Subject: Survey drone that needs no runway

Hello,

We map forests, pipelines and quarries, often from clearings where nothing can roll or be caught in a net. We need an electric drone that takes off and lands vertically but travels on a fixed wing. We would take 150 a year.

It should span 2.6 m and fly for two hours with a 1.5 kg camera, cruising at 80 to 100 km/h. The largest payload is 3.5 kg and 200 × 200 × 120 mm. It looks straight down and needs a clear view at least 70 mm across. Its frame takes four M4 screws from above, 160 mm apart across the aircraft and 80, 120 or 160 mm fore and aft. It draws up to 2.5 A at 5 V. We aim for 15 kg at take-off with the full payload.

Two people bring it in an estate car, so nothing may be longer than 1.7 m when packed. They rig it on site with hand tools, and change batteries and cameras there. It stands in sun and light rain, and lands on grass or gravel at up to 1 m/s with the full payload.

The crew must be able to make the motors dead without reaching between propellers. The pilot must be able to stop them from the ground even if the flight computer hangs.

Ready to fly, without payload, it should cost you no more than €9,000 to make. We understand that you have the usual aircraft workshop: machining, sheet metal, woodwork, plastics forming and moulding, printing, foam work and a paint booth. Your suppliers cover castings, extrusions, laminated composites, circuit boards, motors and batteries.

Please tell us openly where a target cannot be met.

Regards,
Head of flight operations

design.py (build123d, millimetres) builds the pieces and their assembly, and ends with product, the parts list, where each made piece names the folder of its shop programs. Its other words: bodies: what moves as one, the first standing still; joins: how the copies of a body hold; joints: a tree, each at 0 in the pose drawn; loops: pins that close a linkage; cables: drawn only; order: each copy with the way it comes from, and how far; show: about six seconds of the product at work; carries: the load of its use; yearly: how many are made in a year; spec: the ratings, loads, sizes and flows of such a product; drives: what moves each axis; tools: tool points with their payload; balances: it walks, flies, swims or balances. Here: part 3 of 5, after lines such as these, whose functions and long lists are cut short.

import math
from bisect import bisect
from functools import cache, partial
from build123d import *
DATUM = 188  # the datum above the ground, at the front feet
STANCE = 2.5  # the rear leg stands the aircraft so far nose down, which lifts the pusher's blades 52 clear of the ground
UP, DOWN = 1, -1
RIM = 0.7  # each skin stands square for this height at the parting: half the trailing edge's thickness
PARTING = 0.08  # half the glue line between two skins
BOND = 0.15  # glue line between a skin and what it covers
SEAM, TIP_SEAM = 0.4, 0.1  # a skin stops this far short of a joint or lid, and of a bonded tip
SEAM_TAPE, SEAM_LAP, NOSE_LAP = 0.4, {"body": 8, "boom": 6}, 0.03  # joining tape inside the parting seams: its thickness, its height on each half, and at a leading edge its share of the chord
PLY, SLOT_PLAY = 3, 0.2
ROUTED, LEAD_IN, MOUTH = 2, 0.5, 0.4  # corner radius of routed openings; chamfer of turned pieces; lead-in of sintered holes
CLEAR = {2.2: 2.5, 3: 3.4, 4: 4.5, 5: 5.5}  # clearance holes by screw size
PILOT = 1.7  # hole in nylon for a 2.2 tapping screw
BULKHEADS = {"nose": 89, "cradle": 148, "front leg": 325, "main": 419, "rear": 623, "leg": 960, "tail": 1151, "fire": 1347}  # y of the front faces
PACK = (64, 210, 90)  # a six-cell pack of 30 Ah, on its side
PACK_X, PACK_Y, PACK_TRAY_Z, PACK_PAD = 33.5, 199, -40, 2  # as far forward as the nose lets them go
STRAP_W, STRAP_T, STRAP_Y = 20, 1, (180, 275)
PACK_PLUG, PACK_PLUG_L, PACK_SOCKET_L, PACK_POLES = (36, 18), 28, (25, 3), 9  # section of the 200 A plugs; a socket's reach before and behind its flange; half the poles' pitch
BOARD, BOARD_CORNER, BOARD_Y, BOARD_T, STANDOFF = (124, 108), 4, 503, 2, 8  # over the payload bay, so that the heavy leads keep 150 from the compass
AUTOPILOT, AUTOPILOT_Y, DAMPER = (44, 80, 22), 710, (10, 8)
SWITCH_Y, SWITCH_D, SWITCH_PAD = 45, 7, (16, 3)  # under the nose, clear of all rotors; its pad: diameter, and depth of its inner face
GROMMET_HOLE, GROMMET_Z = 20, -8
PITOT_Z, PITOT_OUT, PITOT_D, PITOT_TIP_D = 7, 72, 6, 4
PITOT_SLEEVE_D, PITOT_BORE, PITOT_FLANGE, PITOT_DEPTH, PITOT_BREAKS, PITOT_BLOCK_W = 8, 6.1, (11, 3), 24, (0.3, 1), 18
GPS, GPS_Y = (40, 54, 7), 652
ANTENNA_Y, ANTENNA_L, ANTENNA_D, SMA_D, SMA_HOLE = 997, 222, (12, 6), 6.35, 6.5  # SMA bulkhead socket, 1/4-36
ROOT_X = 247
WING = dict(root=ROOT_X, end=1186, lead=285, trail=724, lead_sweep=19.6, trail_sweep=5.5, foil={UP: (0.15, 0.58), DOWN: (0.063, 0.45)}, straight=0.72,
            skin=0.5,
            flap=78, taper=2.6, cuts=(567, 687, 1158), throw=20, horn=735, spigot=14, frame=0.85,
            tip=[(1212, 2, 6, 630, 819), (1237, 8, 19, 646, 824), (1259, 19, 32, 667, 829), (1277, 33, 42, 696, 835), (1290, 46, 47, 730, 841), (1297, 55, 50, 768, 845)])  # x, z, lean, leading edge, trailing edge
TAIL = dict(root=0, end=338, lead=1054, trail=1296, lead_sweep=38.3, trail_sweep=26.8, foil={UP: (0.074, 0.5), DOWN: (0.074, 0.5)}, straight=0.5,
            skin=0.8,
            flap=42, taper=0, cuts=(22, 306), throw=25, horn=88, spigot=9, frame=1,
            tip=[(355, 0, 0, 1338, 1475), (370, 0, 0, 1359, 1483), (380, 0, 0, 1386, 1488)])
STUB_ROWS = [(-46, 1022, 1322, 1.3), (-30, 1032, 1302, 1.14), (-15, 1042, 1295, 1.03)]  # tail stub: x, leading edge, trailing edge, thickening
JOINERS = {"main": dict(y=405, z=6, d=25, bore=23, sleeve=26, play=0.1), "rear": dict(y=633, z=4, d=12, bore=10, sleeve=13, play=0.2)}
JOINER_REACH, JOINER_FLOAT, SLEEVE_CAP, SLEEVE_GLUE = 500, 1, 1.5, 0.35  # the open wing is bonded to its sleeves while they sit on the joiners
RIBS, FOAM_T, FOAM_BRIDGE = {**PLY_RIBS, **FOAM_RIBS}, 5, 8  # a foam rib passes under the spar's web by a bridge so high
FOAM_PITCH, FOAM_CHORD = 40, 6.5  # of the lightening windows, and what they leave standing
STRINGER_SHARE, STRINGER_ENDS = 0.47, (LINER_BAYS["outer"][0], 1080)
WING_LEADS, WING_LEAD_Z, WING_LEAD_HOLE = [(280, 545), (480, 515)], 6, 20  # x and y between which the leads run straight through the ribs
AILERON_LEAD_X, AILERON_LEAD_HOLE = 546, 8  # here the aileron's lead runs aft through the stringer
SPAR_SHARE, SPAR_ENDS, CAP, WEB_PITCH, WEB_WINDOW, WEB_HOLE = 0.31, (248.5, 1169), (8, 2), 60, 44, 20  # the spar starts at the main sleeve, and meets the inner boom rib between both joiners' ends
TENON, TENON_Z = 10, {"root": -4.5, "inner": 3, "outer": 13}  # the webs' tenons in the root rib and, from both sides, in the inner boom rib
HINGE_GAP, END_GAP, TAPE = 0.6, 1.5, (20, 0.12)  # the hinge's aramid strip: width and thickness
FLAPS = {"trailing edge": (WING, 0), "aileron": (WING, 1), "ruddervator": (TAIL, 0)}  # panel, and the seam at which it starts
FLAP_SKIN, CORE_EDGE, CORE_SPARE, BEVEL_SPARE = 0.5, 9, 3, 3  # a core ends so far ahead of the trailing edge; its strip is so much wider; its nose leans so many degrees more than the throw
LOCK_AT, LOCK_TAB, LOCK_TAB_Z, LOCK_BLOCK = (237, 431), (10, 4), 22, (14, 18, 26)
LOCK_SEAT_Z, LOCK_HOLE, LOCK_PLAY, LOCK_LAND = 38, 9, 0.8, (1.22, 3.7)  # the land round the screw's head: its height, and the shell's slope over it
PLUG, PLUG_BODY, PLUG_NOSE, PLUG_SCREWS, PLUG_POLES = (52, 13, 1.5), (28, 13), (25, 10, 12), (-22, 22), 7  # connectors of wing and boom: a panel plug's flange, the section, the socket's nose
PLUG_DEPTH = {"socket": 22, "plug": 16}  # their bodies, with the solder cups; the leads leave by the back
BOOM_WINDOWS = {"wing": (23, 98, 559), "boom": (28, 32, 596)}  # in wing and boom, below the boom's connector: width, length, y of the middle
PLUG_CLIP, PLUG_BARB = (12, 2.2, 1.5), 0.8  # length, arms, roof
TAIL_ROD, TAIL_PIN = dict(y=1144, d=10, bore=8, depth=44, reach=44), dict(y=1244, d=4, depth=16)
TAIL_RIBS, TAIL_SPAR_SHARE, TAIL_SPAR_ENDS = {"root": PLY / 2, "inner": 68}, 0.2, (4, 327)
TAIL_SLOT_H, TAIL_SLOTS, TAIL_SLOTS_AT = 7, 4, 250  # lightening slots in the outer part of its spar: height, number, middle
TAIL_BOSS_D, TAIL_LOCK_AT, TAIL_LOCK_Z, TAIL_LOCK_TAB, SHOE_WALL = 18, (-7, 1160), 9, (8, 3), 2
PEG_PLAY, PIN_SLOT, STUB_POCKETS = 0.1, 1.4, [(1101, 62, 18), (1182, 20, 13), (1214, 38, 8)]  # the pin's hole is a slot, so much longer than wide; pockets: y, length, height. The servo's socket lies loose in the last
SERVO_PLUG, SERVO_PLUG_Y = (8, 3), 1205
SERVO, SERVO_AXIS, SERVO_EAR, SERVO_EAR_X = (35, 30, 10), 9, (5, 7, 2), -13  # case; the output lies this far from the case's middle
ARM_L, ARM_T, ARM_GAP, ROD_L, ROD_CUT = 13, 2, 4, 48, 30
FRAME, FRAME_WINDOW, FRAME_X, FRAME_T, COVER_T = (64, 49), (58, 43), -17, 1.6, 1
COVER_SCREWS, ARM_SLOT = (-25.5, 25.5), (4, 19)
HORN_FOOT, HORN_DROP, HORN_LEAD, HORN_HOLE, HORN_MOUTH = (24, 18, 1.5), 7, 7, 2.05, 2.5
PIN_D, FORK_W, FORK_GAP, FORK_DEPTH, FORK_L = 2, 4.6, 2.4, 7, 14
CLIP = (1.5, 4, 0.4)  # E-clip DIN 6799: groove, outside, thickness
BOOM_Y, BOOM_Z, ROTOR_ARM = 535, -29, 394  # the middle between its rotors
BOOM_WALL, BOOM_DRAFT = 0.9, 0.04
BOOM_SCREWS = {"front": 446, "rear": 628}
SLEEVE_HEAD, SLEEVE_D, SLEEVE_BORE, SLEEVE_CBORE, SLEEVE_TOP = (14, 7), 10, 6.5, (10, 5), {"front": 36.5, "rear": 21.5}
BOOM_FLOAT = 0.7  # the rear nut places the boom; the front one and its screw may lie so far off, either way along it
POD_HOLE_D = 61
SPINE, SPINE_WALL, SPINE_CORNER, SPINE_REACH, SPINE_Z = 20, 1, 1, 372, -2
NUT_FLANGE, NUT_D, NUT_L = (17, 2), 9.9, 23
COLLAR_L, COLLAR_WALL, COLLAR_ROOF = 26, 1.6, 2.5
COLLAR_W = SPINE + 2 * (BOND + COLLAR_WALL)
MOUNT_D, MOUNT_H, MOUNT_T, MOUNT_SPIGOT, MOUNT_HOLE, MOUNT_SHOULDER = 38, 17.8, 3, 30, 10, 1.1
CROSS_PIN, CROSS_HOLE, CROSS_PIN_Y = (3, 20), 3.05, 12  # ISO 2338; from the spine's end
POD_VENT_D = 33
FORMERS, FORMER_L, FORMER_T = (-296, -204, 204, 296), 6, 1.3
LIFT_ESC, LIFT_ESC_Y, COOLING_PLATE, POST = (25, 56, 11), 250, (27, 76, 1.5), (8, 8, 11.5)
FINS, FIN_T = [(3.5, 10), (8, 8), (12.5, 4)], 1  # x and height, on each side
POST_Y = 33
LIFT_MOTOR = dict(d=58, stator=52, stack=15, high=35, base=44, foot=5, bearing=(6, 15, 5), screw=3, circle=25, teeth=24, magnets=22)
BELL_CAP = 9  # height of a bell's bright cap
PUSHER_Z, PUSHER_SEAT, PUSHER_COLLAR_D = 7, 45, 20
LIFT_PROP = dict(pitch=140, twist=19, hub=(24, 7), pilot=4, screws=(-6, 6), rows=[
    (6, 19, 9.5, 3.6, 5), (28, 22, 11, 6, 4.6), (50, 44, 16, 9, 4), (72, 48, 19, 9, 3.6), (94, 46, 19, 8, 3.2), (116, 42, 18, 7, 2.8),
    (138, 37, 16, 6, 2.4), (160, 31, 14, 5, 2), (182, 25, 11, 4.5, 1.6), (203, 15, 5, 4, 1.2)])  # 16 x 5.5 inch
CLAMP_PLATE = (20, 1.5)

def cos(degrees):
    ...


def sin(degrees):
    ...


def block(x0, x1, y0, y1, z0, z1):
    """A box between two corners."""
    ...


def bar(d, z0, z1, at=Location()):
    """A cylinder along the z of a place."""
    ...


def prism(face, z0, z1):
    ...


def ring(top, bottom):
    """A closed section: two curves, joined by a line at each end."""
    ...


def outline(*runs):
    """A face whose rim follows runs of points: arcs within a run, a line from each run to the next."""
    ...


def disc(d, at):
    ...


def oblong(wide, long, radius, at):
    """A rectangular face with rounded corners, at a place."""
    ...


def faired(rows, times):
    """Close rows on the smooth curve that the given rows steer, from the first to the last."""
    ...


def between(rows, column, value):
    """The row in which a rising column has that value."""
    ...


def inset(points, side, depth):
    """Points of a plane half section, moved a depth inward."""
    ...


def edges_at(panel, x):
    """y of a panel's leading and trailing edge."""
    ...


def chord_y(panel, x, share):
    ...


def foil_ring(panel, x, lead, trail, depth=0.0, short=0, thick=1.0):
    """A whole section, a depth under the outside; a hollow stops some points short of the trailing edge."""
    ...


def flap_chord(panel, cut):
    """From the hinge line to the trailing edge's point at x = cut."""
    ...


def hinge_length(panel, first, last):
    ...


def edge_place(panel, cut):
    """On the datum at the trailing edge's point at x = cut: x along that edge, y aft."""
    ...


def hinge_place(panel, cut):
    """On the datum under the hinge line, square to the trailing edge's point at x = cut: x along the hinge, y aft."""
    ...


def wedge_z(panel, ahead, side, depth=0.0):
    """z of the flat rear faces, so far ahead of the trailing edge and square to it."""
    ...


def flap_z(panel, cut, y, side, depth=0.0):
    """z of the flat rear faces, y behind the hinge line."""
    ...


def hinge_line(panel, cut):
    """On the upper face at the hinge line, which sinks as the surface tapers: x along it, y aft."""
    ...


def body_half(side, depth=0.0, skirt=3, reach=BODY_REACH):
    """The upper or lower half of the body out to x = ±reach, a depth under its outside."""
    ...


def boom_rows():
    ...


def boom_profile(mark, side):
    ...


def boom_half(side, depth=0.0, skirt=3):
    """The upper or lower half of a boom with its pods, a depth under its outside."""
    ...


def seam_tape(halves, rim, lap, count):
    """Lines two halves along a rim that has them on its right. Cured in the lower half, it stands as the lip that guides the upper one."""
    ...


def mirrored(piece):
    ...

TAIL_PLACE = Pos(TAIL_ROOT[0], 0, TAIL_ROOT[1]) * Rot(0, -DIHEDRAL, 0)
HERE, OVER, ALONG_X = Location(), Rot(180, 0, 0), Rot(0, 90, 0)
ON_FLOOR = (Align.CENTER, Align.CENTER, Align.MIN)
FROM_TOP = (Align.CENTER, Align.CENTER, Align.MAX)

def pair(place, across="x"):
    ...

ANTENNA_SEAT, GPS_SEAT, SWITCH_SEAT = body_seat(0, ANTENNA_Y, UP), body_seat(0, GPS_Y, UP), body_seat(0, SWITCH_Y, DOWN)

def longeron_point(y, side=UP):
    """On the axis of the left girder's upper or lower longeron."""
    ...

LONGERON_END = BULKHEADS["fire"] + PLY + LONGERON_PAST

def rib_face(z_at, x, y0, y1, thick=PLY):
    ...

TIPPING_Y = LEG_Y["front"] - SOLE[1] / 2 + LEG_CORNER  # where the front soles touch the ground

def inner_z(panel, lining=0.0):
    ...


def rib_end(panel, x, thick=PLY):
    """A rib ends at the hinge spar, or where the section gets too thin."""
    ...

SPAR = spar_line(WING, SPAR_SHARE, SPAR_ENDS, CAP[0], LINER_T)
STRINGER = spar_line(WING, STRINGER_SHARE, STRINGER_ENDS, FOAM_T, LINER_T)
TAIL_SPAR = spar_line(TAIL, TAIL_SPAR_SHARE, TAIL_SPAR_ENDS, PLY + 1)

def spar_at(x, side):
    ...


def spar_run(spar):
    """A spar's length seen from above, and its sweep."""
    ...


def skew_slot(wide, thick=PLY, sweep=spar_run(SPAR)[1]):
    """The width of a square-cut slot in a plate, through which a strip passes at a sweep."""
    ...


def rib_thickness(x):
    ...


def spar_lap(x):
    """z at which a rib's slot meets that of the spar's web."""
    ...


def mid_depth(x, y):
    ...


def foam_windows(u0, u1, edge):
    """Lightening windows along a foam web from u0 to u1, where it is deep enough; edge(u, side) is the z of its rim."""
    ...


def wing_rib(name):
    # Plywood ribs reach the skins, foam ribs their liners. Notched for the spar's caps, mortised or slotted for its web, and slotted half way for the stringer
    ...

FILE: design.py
def make_joiner_rib_a():
    return wing_rib("joiner a")


def make_joiner_rib_b():
    return wing_rib("joiner b")


def make_inner_boom_rib():
    return wing_rib("inner boom")


def make_outer_boom_rib():
    return wing_rib("outer boom")


def make_servo_rib():
    return wing_rib("servo")


def make_outer_rib():
    return wing_rib("outer")


def web_face(spar, cap, u0, u1):
    """A tapered web from u0 to u1 along its spar."""
    edge = lambda u, side: (u, spar[side][0].Z + (spar[side][1].Z - spar[side][0].Z) * u / spar_run(spar)[0] - side * cap)
    return outline(*[[edge(u, side)] for u, side in ((u0, DOWN), (u1, DOWN), (u1, UP), (u0, UP))])

def make_stringer():
    # Stands from liner to liner between the spars, slotted half way for the ribs; x runs along it from its inner end
    length, sweep = spar_run(STRINGER)
    along, ribs = lambda x: (x - STRINGER_ENDS[0]) / cos(sweep), [x for x in RIBS.values() if x > STRINGER_ENDS[0]]
    stops = [along(x) for x in (AILERON_LEAD_X, *ribs, STRINGER_ENDS[1])]
    rim = lambda u, side: STRINGER[side][0].Z + (STRINGER[side][1].Z - STRINGER[side][0].Z) * u / length
    with BuildPart() as web:
        with BuildSketch():
            add(web_face(STRINGER, 0, 0, length))
            add([window for a, b in zip(stops, stops[1:]) for window in foam_windows(a + 1.5 * FOAM_CHORD, b - 1.5 * FOAM_CHORD, rim)], mode=Mode.SUBTRACT)
            with Locations([(along(x), mid_depth(x, chord_y(WING, x, STRINGER_SHARE)) + SLOT_PLAY / 2) for x in ribs]):
                Rectangle(skew_slot(FOAM_T, FOAM_T, sweep), 60, align=(Align.CENTER, Align.MAX), mode=Mode.SUBTRACT)
            with Locations((along(AILERON_LEAD_X), WING_LEAD_Z)):
                Circle(AILERON_LEAD_HOLE / 2, mode=Mode.SUBTRACT)
        extrude(amount=FOAM_T / 2, both=True)
    return web.part


def spar_web(first, last, tenons):
    """The wing's web between two stations, slotted for the ribs between them; tenons: (x of a rib, z). x runs along it from the root."""
    sweep = spar_run(SPAR)[1]
    along, shoulder = lambda x: (x - SPAR_ENDS[0]) / cos(sweep), (skew_slot(PLY) - SLOT_PLAY) / 2
    ribs = sorted(x for x in RIBS.values() if first < x < last)
    with BuildPart() as web:
        with BuildSketch():
            add(web_face(SPAR, CAP[1], along(first) + shoulder, along(last) - shoulder * (last < SPAR_ENDS[1])))
            for x, z in tenons:
                with Locations((along(x) + math.copysign(shoulder, first + last - 2 * x), z)):
                    Rectangle(2 * PLY, TENON - 0.1)
            for x in ribs:
                with Locations((along(x), spar_lap(x) + SLOT_PLAY / 2)):
                    Rectangle(skew_slot(rib_thickness(x)), 60, align=(Align.CENTER, Align.MAX), mode=Mode.SUBTRACT)
            for x0, x1 in zip([first, *ribs], [*ribs, last]):
                count = int((x1 - x0) / WEB_PITCH)
                if not count and x0 != first:
                    with Locations((along((x0 + x1) / 2), mid_depth(x0, spar_at(x0, UP).Y) + 2)):
                        Circle(WEB_HOLE / 2, mode=Mode.SUBTRACT)
                for x in [x0 + (x1 - x0) * (k + 0.5) / count for k in range(count)]:
                    top, bottom = spar_at(x, UP), spar_at(x, DOWN)
                    with Locations((along(x), (top.Z + bottom.Z) / 2)):
                        SlotOverall(WEB_WINDOW, round((top.Z - bottom.Z) / 2), mode=Mode.SUBTRACT)
        extrude(amount=PLY / 2, both=True)
    return web.part


def make_root_web():
    return spar_web(RIBS["root"], RIBS["inner boom"], [(RIBS["root"], TENON_Z["root"]), (RIBS["inner boom"], TENON_Z["inner"])])


def make_spar_web():
    return spar_web(RIBS["inner boom"], SPAR_ENDS[1], [(RIBS["inner boom"], TENON_Z["outer"])])


def make_tail_spar():
    with BuildPart() as web:
        with BuildSketch():
            add(web_face(TAIL_SPAR, 0, 0, spar_run(TAIL_SPAR)[0]))
            with Locations((TAIL_SLOTS_AT, 0)), GridLocations(WEB_PITCH, 0, TAIL_SLOTS, 1):
                SlotOverall(WEB_WINDOW, TAIL_SLOT_H, mode=Mode.SUBTRACT)
        extrude(amount=PLY / 2, both=True)
    return web.part


def hinge_spar_cuts(panel):
    """A hinge spar runs along the seams in the trailing edge, and in the wing on to the outer boom rib."""
    first, *_, last = panel["cuts"]
    return first + (RIBS["outer boom"] + PLY / 2 - hinge_place(WING, first).position.X) * (panel is WING), last


def hinge_spar(panel):
    # Closes a panel ahead of its control surface
    first, last = hinge_spar_cuts(panel)
    with BuildPart() as spar:
        with BuildSketch():
            Polygon(*[(hinge_length(panel, first, cut), flap_z(panel, cut, 0, side, panel["skin"] + BOND)) for cut, side in ((first, DOWN), (last, DOWN), (last, UP), (first, UP))], align=None)
        extrude(amount=PLY / 2, both=True)
    return spar.part


def make_aileron_spar():
    return hinge_spar(WING)


def make_ruddervator_spar():
    return hinge_spar(TAIL)


# Ailerons, ruddervators and the lengths inboard of the ailerons are sandwiches: two skins on a wedge of rigid foam. Those lengths are bonded fast, since the rear rotors sweep over them.


def flap_ends(name):
    """x at which a surface's ends meet the trailing edge."""
    panel, seam = FLAPS[name]
    return [cut + way * END_GAP / 2 * cos(panel["trail_sweep"]) for cut, way in zip(panel["cuts"][seam:], (1, -1))]


def flap_place(name):
    """The middle of a surface's trailing edge."""
    return edge_place(FLAPS[name][0], sum(flap_ends(name)) / 2)


def flap_bounds(name):
    """The planes of a surface's inner end, outer end and nose, from its own place, facing into it. A nose that swings down under its hinge is bevelled."""
    panel, (inner, outer) = FLAPS[name][0], flap_ends(name)
    gap, bevel = (BOND, 0) if name == "trailing edge" else (HINGE_GAP, panel["throw"] + BEVEL_SPARE)
    places = hinge_place(panel, inner) * ALONG_X, hinge_place(panel, outer) * ALONG_X * OVER, hinge_line(panel, inner) * Pos(0, gap) * Rot(bevel - 90, 0, 0)
    return [Plane(flap_place(name).inverse() * place) for place in places]


def flap_face(name, side):
    """The middle plane of a surface's skin, from the surface's own place."""
    slope = wedge_z(FLAPS[name][0], 0, side) - wedge_z(FLAPS[name][0], 1, side)
    return Pos(0, 0, side * RIM) * Rot(math.degrees(math.atan(slope)), 0, 0) * Pos(0, 0, -side * FLAP_SKIN / 2)


def flap_skin(name, side):
    face, (inner, outer, nose) = Plane(flap_face(name, side)), flap_bounds(name)
    corners = [face.to_local_coords(edge.intersect(face.intersect(end))) for end, edge in ((inner, nose), (outer, nose), (outer, Plane.XZ), (inner, Plane.XZ))]
    with BuildPart() as sheet:
        with BuildSketch():
            Polygon(*[(corner.X, corner.Y) for corner in corners], align=None)
        extrude(amount=FLAP_SKIN / 2, both=True)
    return sheet.part


def core_place(name):
    """The plane of a core's lower face, from the surface's own place."""
    return flap_face(name, DOWN) * Pos(0, 0, FLAP_SKIN / 2 + BOND)


def core_bounds(name):
    return [Plane(core_place(name).inverse() * bound.location) for bound in flap_bounds(name)]


def core_section(name):
    """Corners (y, z) of the wedge from which a core is cut."""
    panel = FLAPS[name][0]
    wide = round(flap_chord(panel, flap_ends(name)[0])) + CORE_SPARE
    corners = [Vector(0, -ahead, wedge_z(panel, ahead, side, FLAP_SKIN + BOND)) for ahead, side in ((wide, DOWN), (CORE_EDGE, DOWN), (CORE_EDGE, UP), (wide, UP))]
    return [tuple(Plane(core_place(name)).to_local_coords(corner))[1:] for corner in corners]


def flap_core(name):
    with BuildPart() as core:
        with BuildSketch(Plane.YZ):
            Polygon(*core_section(name), align=None)
        extrude(amount=hinge_length(FLAPS[name][0], *flap_ends(name)), both=True)
        for bound in core_bounds(name):
            split(bisect_by=bound)
    return core.part


def make_trailing_edge_upper_skin():
    return flap_skin("trailing edge", UP)


def make_trailing_edge_lower_skin():
    return flap_skin("trailing edge", DOWN)


@cache
def make_left_trailing_edge_core():
    return flap_core("trailing edge")


def make_right_trailing_edge_core():
    return mirrored(make_left_trailing_edge_core())


def make_aileron_upper_skin():
    return flap_skin("aileron", UP)


def make_aileron_lower_skin():
    return flap_skin("aileron", DOWN)


@cache
def make_left_aileron_core():
    return flap_core("aileron")


def make_right_aileron_core():
    return mirrored(make_left_aileron_core())


def make_ruddervator_upper_skin():
    return flap_skin("ruddervator", UP)


def make_ruddervator_lower_skin():
    return flap_skin("ruddervator", DOWN)


def make_ruddervator_core():
    return flap_core("ruddervator")


def lock_tab(size, behind, screw):
    """Stands out of a root rib, with a tapped hole at its origin; its heel bears on the rib from inside, so far behind the hole."""
    half, tip = size[0] / 2, screw + 2
    with BuildPart() as tab:
        with BuildSketch() as shape:
            Polygon((-tip, 1 - half), (1 - tip, -half), (behind + 8, -half), (behind + 8, half + 8), (behind, half + 8), (behind, half), (1 - tip, half), (-tip, half - 1), align=None)
            fillet(shape.vertices().group_by(Axis.X)[-1], 2)
            Circle(screw / 2, mode=Mode.SUBTRACT)
        extrude(amount=size[1] / 2, both=True)
    return tab.part


def make_lock_tab():
    # It floats in the root rib's slot, and is bonded there once the lock screw has drawn it up, before the wing is closed
    return lock_tab(LOCK_TAB, ROOT_X + PLY - LOCK_AT[0], 4)


def make_tail_lock_tab():
    return lock_tab(TAIL_LOCK_TAB, PLY - TAIL_LOCK_AT[0], 3)


HARD_POINT_W, SLEEVE_HOLE, HARD_POINT_FOOT = RIBS["outer boom"] - RIBS["inner boom"] - PLY, SLEEVE_D + 0.2, {"front": -12, "rear": -6}
SPINE_TOP = BOOM_Z + SPINE_Z + SPINE / 2
NUT_TOP = SPINE_TOP + NUT_L


def hard_point(end, play):
    """Bonded between the boom ribs. The sleeve is bonded in its top; the boom's nut finds its foot by a lead-in, with a play along the boom."""
    top, foot = SLEEVE_TOP[end] - SLEEVE_HEAD[1], HARD_POINT_FOOT[end]
    with BuildPart() as hard:
        with BuildSketch(Plane.XY.offset(foot)):
            Circle(SLEEVE_D / 2 + 3 + play)
            Rectangle(HARD_POINT_W, 6)
            with GridLocations(HARD_POINT_W - 1.5, 0, 2, 1):
                Rectangle(1.5, 22)
        extrude(amount=top - foot)
        with Locations((0, 0, top)):
            CounterSinkHole(SLEEVE_HOLE / 2, SLEEVE_HOLE / 2 + MOUTH, top - foot, counter_sink_angle=90)
        for grow, deep, taper in ((0, NUT_TOP + 0.5 - foot, 0), (2, 1, 45)):
            with BuildSketch(Plane.XY.offset(foot)):
                SlotOverall(SLEEVE_HOLE + grow + 2 * play, SLEEVE_HOLE + grow, rotation=90) if play else Circle((SLEEVE_HOLE + grow) / 2)
            extrude(amount=deep, taper=taper, mode=Mode.SUBTRACT)
    return hard.part


def make_front_hard_point():
    return hard_point("front", BOOM_FLOAT)


def make_rear_hard_point():
    return hard_point("rear", 0)


def make_plug_clip():
    # Bonded between the boom ribs. The boom is plugged by hand under the wing, and the mated pair is pushed up into this clip, on edge
    (long, arm, roof), inner, top = PLUG_CLIP, PLUG_BODY[1] / 2 + 0.1, PLUG_BODY[0] / 2 + 0.1
    half = [(inner, top), (inner, -top), (inner - PLUG_BARB, -top - 0.3), (inner - PLUG_BARB, -top - 0.7), (inner + 0.5, -top - 2.5), (inner + arm, -top - 2.5), (inner + arm, top),
            (HARD_POINT_W / 2 - roof, top), (HARD_POINT_W / 2 - roof, top - 6), (HARD_POINT_W / 2, top - 6), (HARD_POINT_W / 2, top + roof)]
    with BuildPart() as clip:
        with BuildSketch(Plane.XZ):
            Polygon(*half, *[(-x, z) for x, z in half[::-1]], align=None)
        extrude(amount=long / 2, both=True)
    return clip.part


def boom_sleeve(name):
    """Goes into the wing from above; the boom's screw sits in its head and draws the boom's nut against its foot."""
    with BuildPart() as sleeve:
        Cylinder(SLEEVE_D / 2, SLEEVE_TOP[name] - NUT_TOP, align=FROM_TOP)
        Cylinder(SLEEVE_HEAD[0] / 2, SLEEVE_HEAD[1], align=FROM_TOP)
        chamfer(sleeve.edges().group_by(Axis.Z)[-1] + sleeve.edges().group_by(Axis.Z)[0], LEAD_IN)
        CounterBoreHole(SLEEVE_BORE / 2, SLEEVE_CBORE[0] / 2, SLEEVE_CBORE[1])
    return sleeve.part


def make_front_boom_sleeve():
    return boom_sleeve("front")


def make_rear_boom_sleeve():
    return boom_sleeve("rear")


def behind_tail_spar(x):
    """y of the tail spar's rear face."""
    return chord_y(TAIL, x, TAIL_SPAR_SHARE) + (PLY / 2 + 0.05) / cos(spar_run(TAIL_SPAR)[1])


def make_tail_root_rib():
    # Holds the tail panel's rod, lock tab, servo plug and pin
    x = TAIL_RIBS["root"]
    with BuildPart() as rib:
        with BuildSketch():
            add(rib_face(inner_z(TAIL), x, chord_y(TAIL, x, 0.025), rib_end(TAIL, x) - 5))
            add([disc(peg["d"] + PEG_PLAY, Pos(peg["y"], 0)) for peg in (TAIL_ROD, TAIL_PIN)], mode=Mode.SUBTRACT)
            for y, (long, high) in ((SERVO_PLUG_Y, SERVO_PLUG), (TAIL_LOCK_AT[1], TAIL_LOCK_TAB)):
                with Locations((y, 0)):
                    Rectangle(long + SLOT_PLAY, high + SLOT_PLAY, mode=Mode.SUBTRACT)
        extrude(amount=PLY / 2, both=True)
    return rib.part


def make_tail_inner_rib():
    # From the spar to the hinge; holds the pin's end, and passes the servo's lead
    x = TAIL_RIBS["inner"]
    with BuildPart() as rib:
        with BuildSketch():
            add(rib_face(inner_z(TAIL), x, behind_tail_spar(x + PLY / 2), rib_end(TAIL, x)))
            add(disc(TAIL_PIN["d"] + PEG_PLAY, Pos(TAIL_PIN["y"], 0)), mode=Mode.SUBTRACT)
            with Locations((SERVO_PLUG_Y - 8, 0)):
                SlotOverall(46, 9, mode=Mode.SUBTRACT)
        extrude(amount=PLY / 2, both=True)
    return rib.part


TAIL_PEG_END = TAIL_RIBS["inner"] + PLY / 2


def make_tail_shoe():
    # Bonded to the root rib and along the spar, with the rod bonded in it: it takes the panel's moment from spar to rod
    half, end = TAIL_ROD["d"] / 2 + SHOE_WALL, TAIL_ROD["reach"] + 10
    rear = TAIL_ROD["y"] + half
    with BuildPart() as shoe:
        with BuildSketch():
            Polygon((PLY, behind_tail_spar(PLY)), (end, behind_tail_spar(end)), (end, rear), (PLY, rear), align=None)
        extrude(amount=half, both=True)
        for side in (UP, DOWN):
            with BuildSketch(Plane.XY.offset(side * SHOE_WALL / 2)):
                inner, rib = PLY + SHOE_WALL, TAIL_ROD["y"] - half
                Polygon((inner, behind_tail_spar(inner) + 2.5), (TAIL_ROD["reach"] - 3, rib), (inner, rib), align=None)
            extrude(amount=side * half, mode=Mode.SUBTRACT)
        with Locations(Pos(PLY, TAIL_ROD["y"]) * Rot(0, -90, 0)):
            CounterSinkHole((TAIL_ROD["d"] + PEG_PLAY) / 2, TAIL_ROD["d"] / 2 + MOUTH, TAIL_ROD["reach"] - PLY)
    return shoe.part


@cache
def make_left_tail_stub():
    """Fairs a tail panel into the body, in the panel's coordinates. Its boss reaches in to the tail bulkhead."""
    rings = [foil_ring(TAIL, x, lead, trail, thick=thick) for x, lead, trail, thick in STUB_ROWS] + [foil_ring(TAIL, 0, *edges_at(TAIL, 0))]
    socket = Pos(0, TAIL_ROD["y"]) * ALONG_X
    with BuildPart() as stub:
        add(Solid.make_loft(rings))
        with BuildSketch(Plane.YZ):
            for y, long, high in STUB_POCKETS:
                with Locations((y, 0)):
                    SlotOverall(long, high)
        extrude(amount=STUB_ROWS[0][0], mode=Mode.SUBTRACT)
        add(body_half(UP, -BOND, 20, reach=150).moved(TAIL_PLACE.inverse()), mode=Mode.SUBTRACT)
        add(bar(TAIL_BOSS_D, -TAIL_ROD["depth"] - 3, -2, socket) & block(-60, 0, TAIL_ROD["y"] - 20, BULKHEADS["tail"], -20, 20))
        for peg, slot in ((TAIL_ROD, 0), (TAIL_PIN, PIN_SLOT)):
            for d, deep, taper in ((peg["d"] + PEG_PLAY, peg["depth"] + 12, 0), (peg["d"] + 1, 1, 45)):  # socket and lead-in
                with BuildSketch(Plane.YZ):
                    with Locations((peg["y"], 0)):
                        SlotOverall(d + slot, d) if slot else Circle(d / 2)
                extrude(amount=-deep, taper=taper, mode=Mode.SUBTRACT)
        with Locations((0, TAIL_LOCK_AT[1])):
            Box(28, TAIL_LOCK_TAB[0] + LOCK_PLAY, TAIL_LOCK_TAB[1] + LOCK_PLAY, mode=Mode.SUBTRACT)
        with Locations((*TAIL_LOCK_AT, TAIL_LOCK_Z)):
            Cylinder(3.25, 6, align=ON_FLOOR, mode=Mode.SUBTRACT)
            Cylinder(CLEAR[3] / 2, TAIL_LOCK_Z + 6, align=FROM_TOP, mode=Mode.SUBTRACT)
    return stub.part


def make_right_tail_stub():
    return mirrored(make_left_tail_stub())


# ---------------------------------------------------------------- Linkages

SERVO_Z = SERVO[2] / 2 + 0.3  # the servo's middle above its frame's underside
EAR_Y = SERVO[1] / 2 + 2.7


def make_servo_frame():
    # Bedded in filled adhesive round the window in a lower skin, parallel to the hinge: the ledge for the cover, and the seats for the servo's ears
    ear_x, seat = SERVO_EAR_X - FRAME_X, SERVO_Z + SERVO_EAR[2] / 2
    ears = [(way * ear_x, y) for way in (1, -1) for y in (EAR_Y, -EAR_Y)]
    with BuildPart() as frame:
        with BuildSketch():
            RectangleRounded(*FRAME, 6)
        extrude(amount=FRAME_T)
        with BuildSketch():
            Rectangle(2 * ear_x + SERVO_EAR[1] + 3, FRAME[1] - 3)
        extrude(amount=seat + 4.8)
        with Locations([(x, 0) for x in COVER_SCREWS]):
            Cylinder(2.8, 6, align=ON_FLOOR)
        Box(45, SERVO[1] + 0.6, 30, mode=Mode.SUBTRACT)
        Box(2 * ear_x + SERVO_EAR[1] + 0.6, SERVO[1] + 2 * SERVO_EAR[0] + 1, 2 * seat, mode=Mode.SUBTRACT)
        with Locations((FRAME_X, SERVO_AXIS), (-FRAME_X, SERVO_AXIS)):
            Box(*ARM_SLOT, 2 * seat, mode=Mode.SUBTRACT)  # room for the arm, in a left or a right panel
        with Locations(*ears, *[(x, 0) for x in COVER_SCREWS]):
            Hole(PILOT / 2)
    return frame.part


def make_servo_cover():
    with BuildPart() as cover:
        with BuildSketch():
            RectangleRounded(FRAME_WINDOW[0] - 2 * SEAM, FRAME_WINDOW[1] - 2 * SEAM, 4)
            with Locations((-FRAME_X, SERVO_AXIS)):
                SlotOverall(ARM_SLOT[1], ARM_SLOT[0], rotation=90, mode=Mode.SUBTRACT)
            with Locations([(x, 0) for x in COVER_SCREWS]):
                Circle(CLEAR[2.2] / 2, mode=Mode.SUBTRACT)
        extrude(amount=COVER_T / 2, both=True)
    return cover.part


def make_horn():
    # Bonded under a control surface
    wide, long, thick = HORN_FOOT
    with BuildPart() as horn:
        with BuildSketch():
            with Locations((0, HORN_LEAD + long / 2)):
                RectangleRounded(wide, long, 3)
        extrude(amount=-thick)
        with BuildSketch(Plane.YZ):
            Polygon((-1.3, 2.7 - HORN_DROP), (0.8, -2.9 - HORN_DROP), (HORN_LEAD + long - 1, -thick), (HORN_LEAD + long - 1, -0.5), (HORN_LEAD, -0.5), align=None)
            with Locations((0, -HORN_DROP)):
                Circle(3.1)
        extrude(amount=ARM_T / 2, both=True)
        with Locations(Pos(ARM_T / 2, 0, -HORN_DROP) * ALONG_X):
            CounterSinkHole(HORN_HOLE / 2, HORN_MOUTH / 2, ARM_T + 1, counter_sink_angle=90)
    return horn.part


PIN_GRIP, PIN_GROOVE, PIN_TIP, PIN_HEAD, PIN_PLAY, PIN_LEAD = FORK_W + 0.1, CLIP[2] + 0.1, 0.8, (4, 0.8), 0.05, 0.2
PIN_L = PIN_GRIP + PIN_GROOVE + PIN_TIP


def make_link_pin():
    # Goes through a clevis and the arm or horn in it; an E-clip keeps it there
    with BuildPart() as pin:
        Cylinder((PIN_D - PIN_PLAY) / 2, PIN_L, align=FROM_TOP)
        Cylinder(PIN_HEAD[0] / 2, PIN_HEAD[1], align=ON_FLOOR)
        chamfer(pin.edges().group_by(Axis.Z)[0], PIN_LEAD)
        with BuildSketch(Plane.XY.offset(-PIN_GRIP)):
            Circle(PIN_D)
            Circle(CLIP[0] / 2, mode=Mode.SUBTRACT)
        extrude(amount=-PIN_GROOVE, mode=Mode.SUBTRACT)
    return pin.part


# ---------------------------------------------------------------- Booms


def boom_openings(side):
    """What is routed out of a boom shell: its name, and its face seen from above."""
    if side == DOWN:
        plate = [size + 1.4 for size in COOLING_PLATE[:2]]
        return [opening for end in (-1, 1) for opening in (("vent under a motor", disc(POD_VENT_D, Pos(0, end * ROTOR_ARM))), ("window for a cooling plate", oblong(*plate, 1.6, Pos(0, end * LIFT_ESC_Y))))]
    openings = [("hole for a motor", disc(POD_HOLE_D, Pos(0, end * ROTOR_ARM))) for end in (-1, 1)]
    front, rear = (Pos(0, y - BOOM_Y) for y in BOOM_SCREWS.values())
    wide, long, y = BOOM_WINDOWS["boom"]
    return openings + [("window for the front collar", oblong(COLLAR_W + 3, COLLAR_L + 3, ROUTED, front)), ("hole for the rear nut", disc(NUT_D + 1, rear)),
                       ("window for the leads", oblong(wide, long, 4, Pos(0, y - BOOM_Y)))]


def boom_shell(side):
    with BuildPart() as shell:
        add(boom_half(side))
        add(boom_half(side, BOOM_WALL, 6), mode=Mode.SUBTRACT)
        add(block(-60, 60, -500, 500, side * PARTING, side * 60), mode=Mode.INTERSECT)
        add([prism(face, side * 2, side * 60) for _, face in boom_openings(side)], mode=Mode.SUBTRACT)
    return shell.part


def make_boom_upper_shell():
    return boom_shell(UP)


def make_boom_lower_shell():
    return boom_shell(DOWN)


@cache
def make_left_boom_tape():
    # Joins the shells along one side, from pod to pod
    rim = [(wide, y) for _, y, wide, *_ in boom_rows()[::-4] if abs(y) < ROTOR_ARM + 48]
    return seam_tape([boom_half(side, BOOM_WALL + BOND) for side in (UP, DOWN)], rim, SEAM_LAP["boom"], 90)


def make_right_boom_tape():
    return mirrored(make_left_boom_tape())


def make_boom_spine():
    # Square tube that carries the rotors' lift to the wing. It is drilled only at its ends, together with the motor mounts
    with BuildPart() as spine:
        with BuildSketch(Plane.XZ):
            RectangleRounded(SPINE, SPINE, SPINE_CORNER)
            Rectangle(SPINE - 2 * SPINE_WALL, SPINE - 2 * SPINE_WALL, mode=Mode.SUBTRACT)
        extrude(amount=SPINE_REACH, both=True)
        with Locations([Pos(0, end * (SPINE_REACH - CROSS_PIN_Y)) * ALONG_X for end in (1, -1)]):
            Hole(CROSS_HOLE / 2)
    return spine.part


def make_collar():
    # Bonded round the spine, at the pitch of a drilled gauge. Its roof traps a nut, which goes in through its floor
    roof = SPINE / 2 + NUT_FLANGE[1] + COLLAR_ROOF
    with BuildPart() as ring:
        add(block(-COLLAR_W / 2, COLLAR_W / 2, -COLLAR_L / 2, COLLAR_L / 2, -COLLAR_W / 2, roof))
        Box(SPINE + 2 * BOND, COLLAR_L, SPINE + 2 * BOND, mode=Mode.SUBTRACT)
        add([bar(NUT_FLANGE[0] + 0.4, -SPINE, roof - COLLAR_ROOF + 0.05), bar(NUT_D + 0.2, 0, roof)], mode=Mode.SUBTRACT)
    return ring.part


def make_boom_nut():
    # Anodised against the carbon, and potted in its collar, flange down on the spine. Its shank stands up into the wing's hard point, and locates the boom
    with BuildPart() as nut:
        Cylinder(NUT_D / 2, NUT_L, align=FROM_TOP)
        Cylinder(NUT_FLANGE[0] / 2, NUT_FLANGE[1], align=FROM_TOP)
        chamfer(nut.edges().group_by(Axis.Z)[0] + nut.edges().group_by(Axis.Z)[-1], LEAD_IN)
        Hole(2.5)  # M5
    return nut.part


MOUNT_SCREWS = PolarLocations(LIFT_MOTOR["circle"] / 2, 4, 45).local_locations
MOUNT_NECK = ROTOR_ARM - SPINE_REACH  # from the motor's axis to the spine's end
MOUNT_POCKET_D, MOUNT_SLOT = 34, (14, 31)


@cache
def mount_plan():
    with BuildSketch() as shape:
        Circle(MOUNT_D / 2)
        Rectangle(MOUNT_H, MOUNT_NECK + MOUNT_SPIGOT, align=(Align.CENTER, Align.MAX))
        fillet(shape.vertices().filter_by(lambda corner: -MOUNT_NECK < corner.Y < -MOUNT_D / 4), 4.5)
        chamfer(shape.vertices().group_by(Axis.Y)[0], 1)
    return shape.face()


MOUNT_SLOT_Y = -MOUNT_NECK - MOUNT_SPIGOT / 2 + 2
CROSS_PIN_AT = Pos(0, -MOUNT_NECK - CROSS_PIN_Y, -MOUNT_H / 2) * ALONG_X


def make_motor_mount():
    # An anodised, dished plate. Its square spigot goes into the spine up to a shoulder, and is bonded and pinned there
    with BuildPart() as mount:
        extrude(mount_plan(), -MOUNT_H - MOUNT_SHOULDER)
        add(block(-MOUNT_H, MOUNT_H, -MOUNT_NECK - MOUNT_SPIGOT, -MOUNT_NECK, -MOUNT_H - MOUNT_SHOULDER, -MOUNT_H), mode=Mode.SUBTRACT)
        with BuildSketch(Plane.XY.offset(-MOUNT_T)):
            Circle(MOUNT_POCKET_D / 2)
            with Locations((0, MOUNT_SLOT_Y)):
                SlotOverall(MOUNT_SLOT[1], MOUNT_SLOT[0], rotation=90)
        extrude(amount=-MOUNT_H, mode=Mode.SUBTRACT)
        Hole(MOUNT_HOLE / 2)
        with Locations(MOUNT_SCREWS):
            Hole(CLEAR[3] / 2)
        with Locations(CROSS_PIN_AT):
            Hole(CROSS_HOLE / 2)
    return mount.part


def make_boom_former():
    # Holds the shells on the spine; the cables pass on both sides
    mark = between(boom_rows(), 1, LIFT_ESC_Y)[0]
    section = lambda depth: Face(ring(*([(p.X, p.Z) for p in inset(boom_profile(mark, side), side, depth)] for side in (UP, DOWN))))
    with BuildPart() as former:
        with BuildSketch():
            add(section(BOOM_WALL + BOND))
            Rectangle(60, 2 * SEAM_LAP["boom"] + 1, mode=Mode.SUBTRACT)  # room for the tape
            add(section(BOOM_WALL + 2 * BOND + SEAM_TAPE))
            add(section(BOOM_WALL + BOND + SEAM_TAPE + FORMER_T), mode=Mode.SUBTRACT)
            with Locations((0, -1.5)):
                Rectangle(2 * FORMER_T, 42)
            with Locations((0, SPINE_Z)):
                Rectangle(SPINE + 2 * FORMER_T, SPINE + 2 * FORMER_T)
                Rectangle(SPINE + 2 * BOND, SPINE + 2 * BOND, mode=Mode.SUBTRACT)
        extrude(amount=FORMER_L / 2, both=True)
    return former.part


def make_plate_post():
    # Bonded under the spine; the cooling plate is screwed to it, and its controller hangs clear of the spine
    with BuildPart() as post:
        Box(*POST, align=ON_FLOOR)
        Hole(PILOT / 2)
    return post.part


def finned_section():
    """Corners (x, z) of the cooling plates' profile."""
    wide, _, thick = COOLING_PLATE
    half = [(x + way * FIN_T / 2, -thick - deep) for x, high in FINS for way, deep in ((-1, 0), (-1, high), (1, high), (1, 0))] + [(wide / 2, -thick), (wide / 2, 0)]
    return half + [(-x, z) for x, z in half[::-1]]


def make_lift_cooling_plate():
    # Finned profile with 87 cm2 in the rotor's wash, about 1.7 K/W. The controller is bonded on it with heat-conducting adhesive, and comes off with it
    with BuildPart() as plate:
        with BuildSketch(Plane.XZ):
            Polygon(*finned_section(), align=None)
        extrude(amount=COOLING_PLATE[1] / 2, both=True)
        with GridLocations(0, 2 * POST_Y, 1, 2):
            Hole(CLEAR[2.2] / 2)
    return plate.part


def make_clamp_plate():
    """Spreads the two screws' load over a lift propeller's hub."""
    with BuildPart() as plate:
        with BuildSketch():
            Circle(CLAMP_PLATE[0] / 2)
            with Locations([(x, 0) for x in LIFT_PROP["screws"]]):
                Circle(CLEAR[3] / 2, mode=Mode.SUBTRACT)
        extrude(amount=CLAMP_PLATE[1])
    return plate.part


# ---------------------------------------------------------------- Bought: motors and propellers


def motor_tube(motor):
    """Diameter and top of the tube that carries stator and bearings, and the z of the two bearings."""
    top = motor["high"] - 6
    return motor["bearing"][1] + 3, top, (2, top - motor["bearing"][2])


def motor_base(motor):
    tube, top, seats = motor_tube(motor)
    bore, outside, wide = motor["bearing"]
    with BuildPart() as base:
        with BuildSketch():
            Circle(motor["base"] / 2)
            with PolarLocations(motor["base"] * 0.36, 4):
                Circle(3.5, mode=Mode.SUBTRACT)  # air and drain holes
            with PolarLocations(motor["circle"] / 2, 4, 45):
                Circle(motor["screw"] / 2, mode=Mode.SUBTRACT)
        extrude(amount=motor["foot"])
        Cylinder(tube / 2, top, align=ON_FLOOR)
        add([bar(outside - 2, 0, top), bar(outside, 0, seats[0] + wide), bar(outside, seats[1], top)], mode=Mode.SUBTRACT)
    return base.part


def motor_stator(motor):
    tube, top, _ = motor_tube(motor)
    with BuildPart() as stator:
        add([bar(motor["stator"], top - 3 - motor["stack"], top - 3), bar(motor["stator"] - 4, top - 6 - motor["stack"], top)])
        with PolarLocations(motor["stator"] * 0.43, motor["teeth"]):
            Box(motor["stator"] * 0.3, 1.2, 2 * top, mode=Mode.SUBTRACT)
        Hole(tube / 2)
    return stator.part


def magnet_ring(motor):
    """The steel ring with its magnets."""
    with BuildPart() as bell:
        with BuildSketch(Plane.XY.offset(motor["foot"] + 2)):
            Circle(motor["d"] / 2)
            Circle(motor["stator"] / 2 + 0.3, mode=Mode.SUBTRACT)
            with PolarLocations(motor["stator"] / 2, motor["magnets"]):
                Rectangle(3.6, 1.2, mode=Mode.SUBTRACT)
        extrude(amount=motor["high"] - BELL_CAP - motor["foot"] - 2)
    return bell.part

def motor_rotor(motor):
    """The bell's cap on its shaft."""
    high, shaft = motor["high"], motor["bearing"][0]
    with BuildPart() as rotor:
        rim, gap = motor["d"] / 2, motor["stator"] / 2 + 0.3
        with BuildSketch(Plane.XZ):
            Polygon((0, high - 5), (gap - 2, high - 5), (gap, high - BELL_CAP), (rim, high - BELL_CAP), (rim, high - 6), (rim - 3, high - 3), (10, high - 1), (0, high - 1), align=None)
        revolve(axis=Axis.Z)
        with PolarLocations(motor["d"] * 0.32, 6, 30):
            Hole(motor["d"] * 0.055)  # cooling air
        add([bar(20, high - 3, high), bar(shaft + 3, high - 5.9, high - 4), bar(shaft - 0.06, 0.3, high - 4), bar(shaft + 3, 1.2, 1.9)])  # seat, spacer, shaft, circlip
        if motor is LIFT_MOTOR:
            add(bar(LIFT_PROP["pilot"] - 0.05, high, high + 4))
            with Locations([(x, 0, high) for x in LIFT_PROP["screws"]]):
                Hole(1.5, 5)
        else:
            add([bar(shaft, -PUSHER_SEAT - 27, 0.5), bar(PUSHER_COLLAR_D, -PUSHER_SEAT, 8 - PUSHER_SEAT)])
    return rotor.part


def tube(d, bore, length, align=ON_FLOOR, lead_in=0):
    with BuildPart() as part:
        Cylinder(d / 2, length, align=align)
        if lead_in:
            chamfer(part.edges().filter_by(GeomType.CIRCLE), lead_in)
        if bore:
            Hole(bore / 2)
    return part.part


def joiner(name):
    return tube(JOINERS[name]["d"], JOINERS[name]["bore"], 2 * JOINER_REACH, lead_in=LEAD_IN)


def body_sleeve(name):
    size = JOINERS[name]
    return tube(size["sleeve"], size["d"] + size["play"], 2 * ROOT_X)


def wing_sleeve(name):
    """Its cap keeps the joiner from wandering, and leaves it some float."""
    size, deep = JOINERS[name], JOINER_REACH + JOINER_FLOAT - ROOT_X
    with BuildPart() as sleeve:
        Cylinder(size["sleeve"] / 2, deep + SLEEVE_CAP, align=ON_FLOOR)
        Cylinder((size["d"] + size["play"]) / 2, deep, align=ON_FLOOR, mode=Mode.SUBTRACT)
    return sleeve.part


def motor_bearing(motor):
    bore, outside, wide = motor["bearing"]
    return tube(outside, bore, wide, lead_in=0.3)


def propeller(prop):
    """Two twisted blades that push toward +z when they turn anticlockwise."""
    sections, rows = [], faired(prop["rows"], 4)
    for k in range(15):
        radius, chord, lead, high, thick = between(rows, 0, rows[0][0] + (rows[-1][0] - rows[0][0]) * k / 14)
        twist = min(math.degrees(math.atan(prop["pitch"] / (2 * math.pi * radius))), 0.6 * (radius - rows[0][0]), prop["twist"])
        edge = Plane((radius, lead, high), x_dir=(0, -cos(twist), -sin(twist)), z_dir=(-1, 0, 0))
        shares = [(j / 8) ** 1.6 for j in range(9)]
        top, bottom = ([(s * chord, side * (0.2 + 1.3 * (thick - 0.4) * math.sqrt(s) * (1 - s))) for s in shares] for side in (UP, DOWN))
        sections.append(edge * ring(top, bottom))
    blade = Solid.make_loft(sections)
    with BuildPart() as part:
        Cylinder(prop["hub"][0] / 2, prop["hub"][1], align=ON_FLOOR)
        add([blade, Rot(0, 0, 180) * blade])
        Hole(prop["pilot"] / 2)
        for x in prop["screws"]:
            with Locations((x, 0)):
                Hole(1.6)
    return part.part


@cache
def make_anticlockwise_propeller():
    return propeller(LIFT_PROP)


def make_clockwise_propeller():
    return mirrored(make_anticlockwise_propeller())


# ---------------------------------------------------------------- Bought: servos, electrics, fittings


def make_servo_case():
    """A flat wing servo; its output lies on x."""
    long, wide, thick = SERVO
    with BuildPart() as case:
        with Locations((-ARM_GAP - long / 2, -SERVO_AXIS)):
            Box(long, wide, thick)
        chamfer(case.edges().filter_by(Axis.X), 0.8)
        with Locations((SERVO_EAR_X, -SERVO_AXIS)):
            Box(SERVO_EAR[1], wide + 2 * SERVO_EAR[0], SERVO_EAR[2])
            with GridLocations(0, 2 * EAR_Y, 1, 2):
                Hole(1.2)
        add(bar(5.08, -ARM_GAP - 8, 0, ALONG_X), mode=Mode.SUBTRACT)
    return case.part


def make_servo_output():
    """The splined shaft with its arm."""
    with BuildPart() as output:
        with BuildSketch(Plane.YZ):
            SlotCenterPoint((0, -ARM_L / 2), (0, 0), 5.6)
            Circle(3.6)
            with Locations((0, -ARM_L)):
                Circle(PIN_D / 2, mode=Mode.SUBTRACT)
        extrude(amount=ARM_T / 2, both=True)
        add([bar(5, -ARM_GAP - 7.9, 0, ALONG_X), bar(7, 0.1 - ARM_GAP, 0, ALONG_X), bar(4, 0, ARM_T / 2 + 1.2, ALONG_X)])
    return output.part


def make_clevis():
    """Its pin lies on x, its M2 thread on z."""
    half = FORK_W / 2
    with BuildPart() as fork:
        add([bar(FORK_W, -half, half, ALONG_X), block(-half, half, -half, half, 0, FORK_DEPTH + 1.5), bar(4, FORK_DEPTH, FORK_L)])
        add([block(-FORK_GAP / 2, FORK_GAP / 2, -5, 5, -5, FORK_DEPTH), bar(PIN_D, -5, 5, ALONG_X), bar(2, FORK_DEPTH, FORK_L)], mode=Mode.SUBTRACT)
    return fork.part


def make_pin_clip():
    groove, outside, thick = CLIP
    with BuildPart() as clip:
        Cylinder(outside / 2, thick, align=ON_FLOOR)
        Hole(groove / 2)
        Box(outside, 0.85 * groove, 2, align=(Align.MIN, Align.CENTER, Align.CENTER), mode=Mode.SUBTRACT)
    return clip.part


def make_grommet():
    """20 x 15, for a 3 mm panel that lies about z = 0."""
    with BuildPart() as grommet:
        with Locations((0, 0, PLY / 2 + 1), (0, 0, -PLY / 2 - 1)):
            Cylinder(GROMMET_HOLE / 2 + 2.5, 2)
        fillet(grommet.edges(), 0.8)
        Cylinder(GROMMET_HOLE / 2, PLY)
        Hole(7.5)
        fillet(grommet.edges().filter_by(GeomType.CIRCLE).filter_by(lambda edge: edge.radius < 8), 0.4)
    return grommet.part


def make_lead_socket():
    """The live half of a wing's or boom's connector, on a loose lead: its body lies below z = 0, its chamfered nose above."""
    with BuildPart() as socket:
        with BuildSketch():
            RectangleRounded(*PLUG_BODY, 1)
        extrude(amount=-PLUG_DEPTH["socket"])
        Box(PLUG_NOSE[0] + 0.04, PLUG_NOSE[1] + 0.04, PLUG_NOSE[2], align=ON_FLOOR)  # 0.04 tight in its plug
        chamfer(socket.edges().group_by(Axis.Z)[-1], 1)
    return socket.part


PLUG_MOUTH = PLUG_NOSE[2] + 2  # of a plug's shroud


def lead_plug(flanged):
    """Its body lies below z = 0, the shroud round its pins above; a panel plug has a flange there too."""
    with BuildPart() as plug:
        with BuildSketch(Plane.XY.offset(PLUG_MOUTH)):
            RectangleRounded(*PLUG_BODY, 1)
        extrude(amount=-PLUG_MOUTH - PLUG_DEPTH["plug"])
        with Locations((0, 0, PLUG_MOUTH)):
            Box(*PLUG_NOSE[:2], PLUG_NOSE[2] + 0.5, align=FROM_TOP, mode=Mode.SUBTRACT)
        if flanged:
            with BuildSketch():
                RectangleRounded(*PLUG[:2], 2)
                with Locations([(x, 0) for x in PLUG_SCREWS]):
                    Circle(CLEAR[2.2] / 2, mode=Mode.SUBTRACT)
            extrude(amount=PLUG[2])
    return plug.part


def make_servo_plug():
    with BuildPart() as plug:
        add(block(-6, 9, -SERVO_PLUG[0] / 2 - 0.07, SERVO_PLUG[0] / 2 + 0.07, -SERVO_PLUG[1] / 2, SERVO_PLUG[1] / 2))  # 0.04 tight in its socket
        chamfer(plug.edges().group_by(Axis.X)[0], MOUTH)
    return plug.part


def make_servo_socket():
    with BuildPart() as socket:
        Box(13, SERVO_PLUG[0] + 2, SERVO_PLUG[1] + 2, align=(Align.MAX, Align.CENTER, Align.CENTER))
        Box(12.2, SERVO_PLUG[0] + 0.1, SERVO_PLUG[1] + 0.1, mode=Mode.SUBTRACT)
    return socket.part


def make_pack_socket():
    """A panel socket: its flange bears on z = 0, its mouth looks along +z."""
    with BuildPart() as socket:
        with Locations((0, 0, PACK_SOCKET_L[0])):
            Box(*PACK_PLUG, sum(PACK_SOCKET_L), align=FROM_TOP)
        Box(PACK_PLUG[0] + 10, PACK_PLUG[1] + 6, 2, align=ON_FLOOR)
        with Locations((0, 0, PACK_SOCKET_L[0])):
            Box(PACK_PLUG[0] - 3, PACK_PLUG[1] - 3, 28, mode=Mode.SUBTRACT)
    return socket.part


def make_pack_plug():
    with BuildPart() as plug:
        Box(*PACK_PLUG, PACK_PLUG_L, align=ON_FLOOR)
        Box(PACK_PLUG[0] - 2.96, PACK_PLUG[1] - 2.96, 13.5, align=FROM_TOP)  # 0.04 tight in its socket
    return plug.part


def case(size, radius=2):
    """A pack, controller or other box, standing on z = 0."""
    with BuildPart() as box:
        with BuildSketch():
            RectangleRounded(*size[:2], radius)
        extrude(amount=size[2])
        chamfer(box.edges().group_by(Axis.Z)[-1], min(radius, size[2]) / 4)
    return box.part


def make_autopilot():
    """A carrier with its rows of sockets, and the cube with the inertial sensors on it."""
    wide, long, high = AUTOPILOT
    with BuildPart() as unit:
        add(case((wide, long, high * 0.6), 3))
        add(case((wide - 6, wide - 6, high), 3))
        with Locations((0, 0, high * 0.6)):
            with GridLocations(13, long - 16, 3, 2):
                Box(10, 5, 8, mode=Mode.SUBTRACT)
    return unit.part


def make_gps_antenna():
    with BuildPart() as puck:
        with BuildSketch():
            RectangleRounded(*GPS[:2], 11)
        extrude(amount=GPS[2])
        fillet(puck.edges().group_by(Axis.Z)[-1], 3)
    return puck.part


def make_strap():
    """A hook-and-loop strap round a pack and through the tray."""
    high = PLY + PACK_PAD + PACK[2]
    with BuildPart() as strap:
        with BuildSketch(Plane.XZ):
            RectangleRounded(PACK[0] + 2 * STRAP_T, high + 2 * STRAP_T, STRAP_T + 0.2)
            RectangleRounded(PACK[0], high, 0.2, mode=Mode.SUBTRACT)
        extrude(amount=STRAP_W / 2, both=True)
    return strap.part


def make_pitot_tube():
    with BuildPart() as probe:
        add(bar(PITOT_D, -PITOT_DEPTH - 6, 12))
        with Locations((0, 0, 12)):
            Cone(PITOT_D / 2, PITOT_TIP_D / 2, PITOT_OUT - 12, align=ON_FLOOR)
        chamfer(probe.edges().group_by(Axis.Z)[-1], 0.6)
        Hole(0.8)
    return probe.part


def thin_nut(thread, flats, high=2):
    with BuildPart() as nut:
        with BuildSketch():
            RegularPolygon(flats / 2, 6, major_radius=False)
            Circle(thread / 2, mode=Mode.SUBTRACT)
        extrude(amount=high)
    return nut.part


def make_antenna_socket():
    with BuildPart() as socket:
        Cylinder(SMA_D / 2, 11, align=ON_FLOOR)
        with BuildSketch():
            RegularPolygon(4, 6, major_radius=False)
        extrude(amount=-2)
        Cylinder(2.2, 9, align=FROM_TOP)
    return socket.part


def make_antenna_plug():
    """The antenna's bright screw cap."""
    with BuildPart() as cap:
        Cylinder(5.5, 16, align=ON_FLOOR)
        chamfer(cap.edges().filter_by(GeomType.CIRCLE), 0.6)
        add([bar(SMA_D, 0, 8.5), bar(8, 10, 16)], mode=Mode.SUBTRACT)
    return cap.part


def make_antenna_rod():
    """Its knuckle is set so that it stands upright."""
    upright = Location((0, 0, 0), ANTENNA_SEAT.orientation).inverse()
    with BuildPart() as rod:
        add([bar(8, -6, 0), bar(11, 0, 6)])
        with Locations(Pos(0, 0, 3) * upright):
            Cone(ANTENNA_D[0] / 2, ANTENNA_D[1] / 2, ANTENNA_L - 22, align=ON_FLOOR)
        fillet(rod.edges().sort_by(Axis.Z)[-1], 2.5)
    return rod.part


def make_arming_switch():
    """The panel's face lies on z = 0, the lever above it."""
    with BuildPart() as switch:
        add([bar(11, -18, -SWITCH_PAD[1]), bar(SWITCH_D, -SWITCH_PAD[1], 4), bar(4, 4, 12)])
    return switch.part


def make_standoff():
    with BuildPart() as post:
        with BuildSketch():
            RegularPolygon(2.75, 6, major_radius=False)
            Circle(1.5, mode=Mode.SUBTRACT)
        extrude(amount=STANDOFF)
    return post.part


def hinge_tape(name):
    # The hinge lies under the upper skins: between skin and spar in the panel, and between skin and core in the surface
    (panel, _), ends, (wide, thick) = FLAPS[name], flap_ends(name), TAPE
    run = [(-wide / 2, panel["skin"]), (HINGE_GAP / 4, panel["skin"]), (HINGE_GAP, FLAP_SKIN), (wide / 2, FLAP_SKIN)]
    face = lambda way: [(y, flap_z(panel, ends[0], y, UP, skin + (BOND + way * thick) / 2) - flap_z(panel, ends[0], 0, UP)) for y, skin in run]
    with BuildPart() as tape:
        with BuildSketch(Plane.YZ):
            Polygon(*face(1), *face(-1)[::-1], align=None)
        extrude(amount=hinge_length(panel, *ends) / 2 - 1, both=True)
    return tape.part


def make_spar_cap():
    with BuildPart() as cap:
        Box(spar_run(SPAR)[0], *CAP, align=(Align.MIN, Align.CENTER, Align.CENTER))
    return cap.part


def screw(d, length, head, high, shape="cap"):
    """A cap or button screw; its head bears on z = 0."""
    with BuildPart() as part:
        Cylinder(d / 2, length, align=FROM_TOP)
        chamfer(part.edges().sort_by(Axis.Z)[0], d * 0.12)
        Cylinder(head / 2, high, align=ON_FLOOR)
        fillet(part.edges().sort_by(Axis.Z)[-1], high * (0.8 if shape == "button" else 0.1))
        with BuildSketch(Plane.XY.offset(high)):
            RegularPolygon(d * (0.4 if shape == "cap" else 0.3), 6, major_radius=False)
        extrude(amount=-high * 0.6, mode=Mode.SUBTRACT)
    return part.part


def make_lock_nut():
    """ISO 7040 M8."""
    with BuildPart() as nut:
        with BuildSketch():
            RegularPolygon(6.5, 6, major_radius=False)
        extrude(amount=6.8)
        Cylinder(6, 9.2, align=ON_FLOOR)
        Hole(4)
    return nut.part


# ---------------------------------------------------------------- Places: the left one first, then the right

AIR = Pos(0, TIPPING_Y) * Rot(STANCE, 0, 0) * Pos(0, -TIPPING_Y, DATUM)


def placed(piece, places):
    return [AIR * place * piece for place in places]


def moved(places, *steps):
    return [place * step for place in places for step in steps]


def bulkhead_at(name):
    return Pos(0, BULKHEADS[name] + PLY / 2) * Rot(90, 0, 0)


def rib_at(x):
    return Pos(x, 0, 0) * Location(Plane.YZ)


def ribs_at(x):
    return [rib_at(x), rib_at(-x)]


def web_at(spar):
    return Pos(spar[UP][0].X, spar[UP][0].Y) * Rot(0, 0, spar_run(spar)[1]) * Rot(90, 0, 0)


def cap_at(side):
    way = (SPAR[side][1] - SPAR[side][0]).normalized()
    return Location(Plane(SPAR[side][0], x_dir=way, z_dir=way.cross(Vector(-way.Y, way.X, 0)))) * Pos(0, 0, -side * CAP[1] / 2)


def longeron_at(side):
    """At a longeron's rear end; z runs aft along it."""
    way = longeron_point(1, side) - longeron_point(0, side)
    return Location(Plane(longeron_point(LONGERON_END, side), x_dir=(way.Y, -way.X, 0), z_dir=way))


def joiner_at(name, x):
    return Pos(x, JOINERS[name]["y"], JOINERS[name]["z"]) * ALONG_X


def hinge_spar_at(panel):
    return hinge_place(panel, hinge_spar_cuts(panel)[0]) * Pos(0, -PLY / 2) * Rot(90, 0, 0)


def on_panels(name, place, across="x"):
    """A place in the coordinates of a surface's panel, on both sides of the aircraft."""
    return pair(place if FLAPS[name][0] is WING else TAIL_PLACE * place, across)


def cores_at(name):
    return on_panels(name, flap_place(name) * core_place(name))
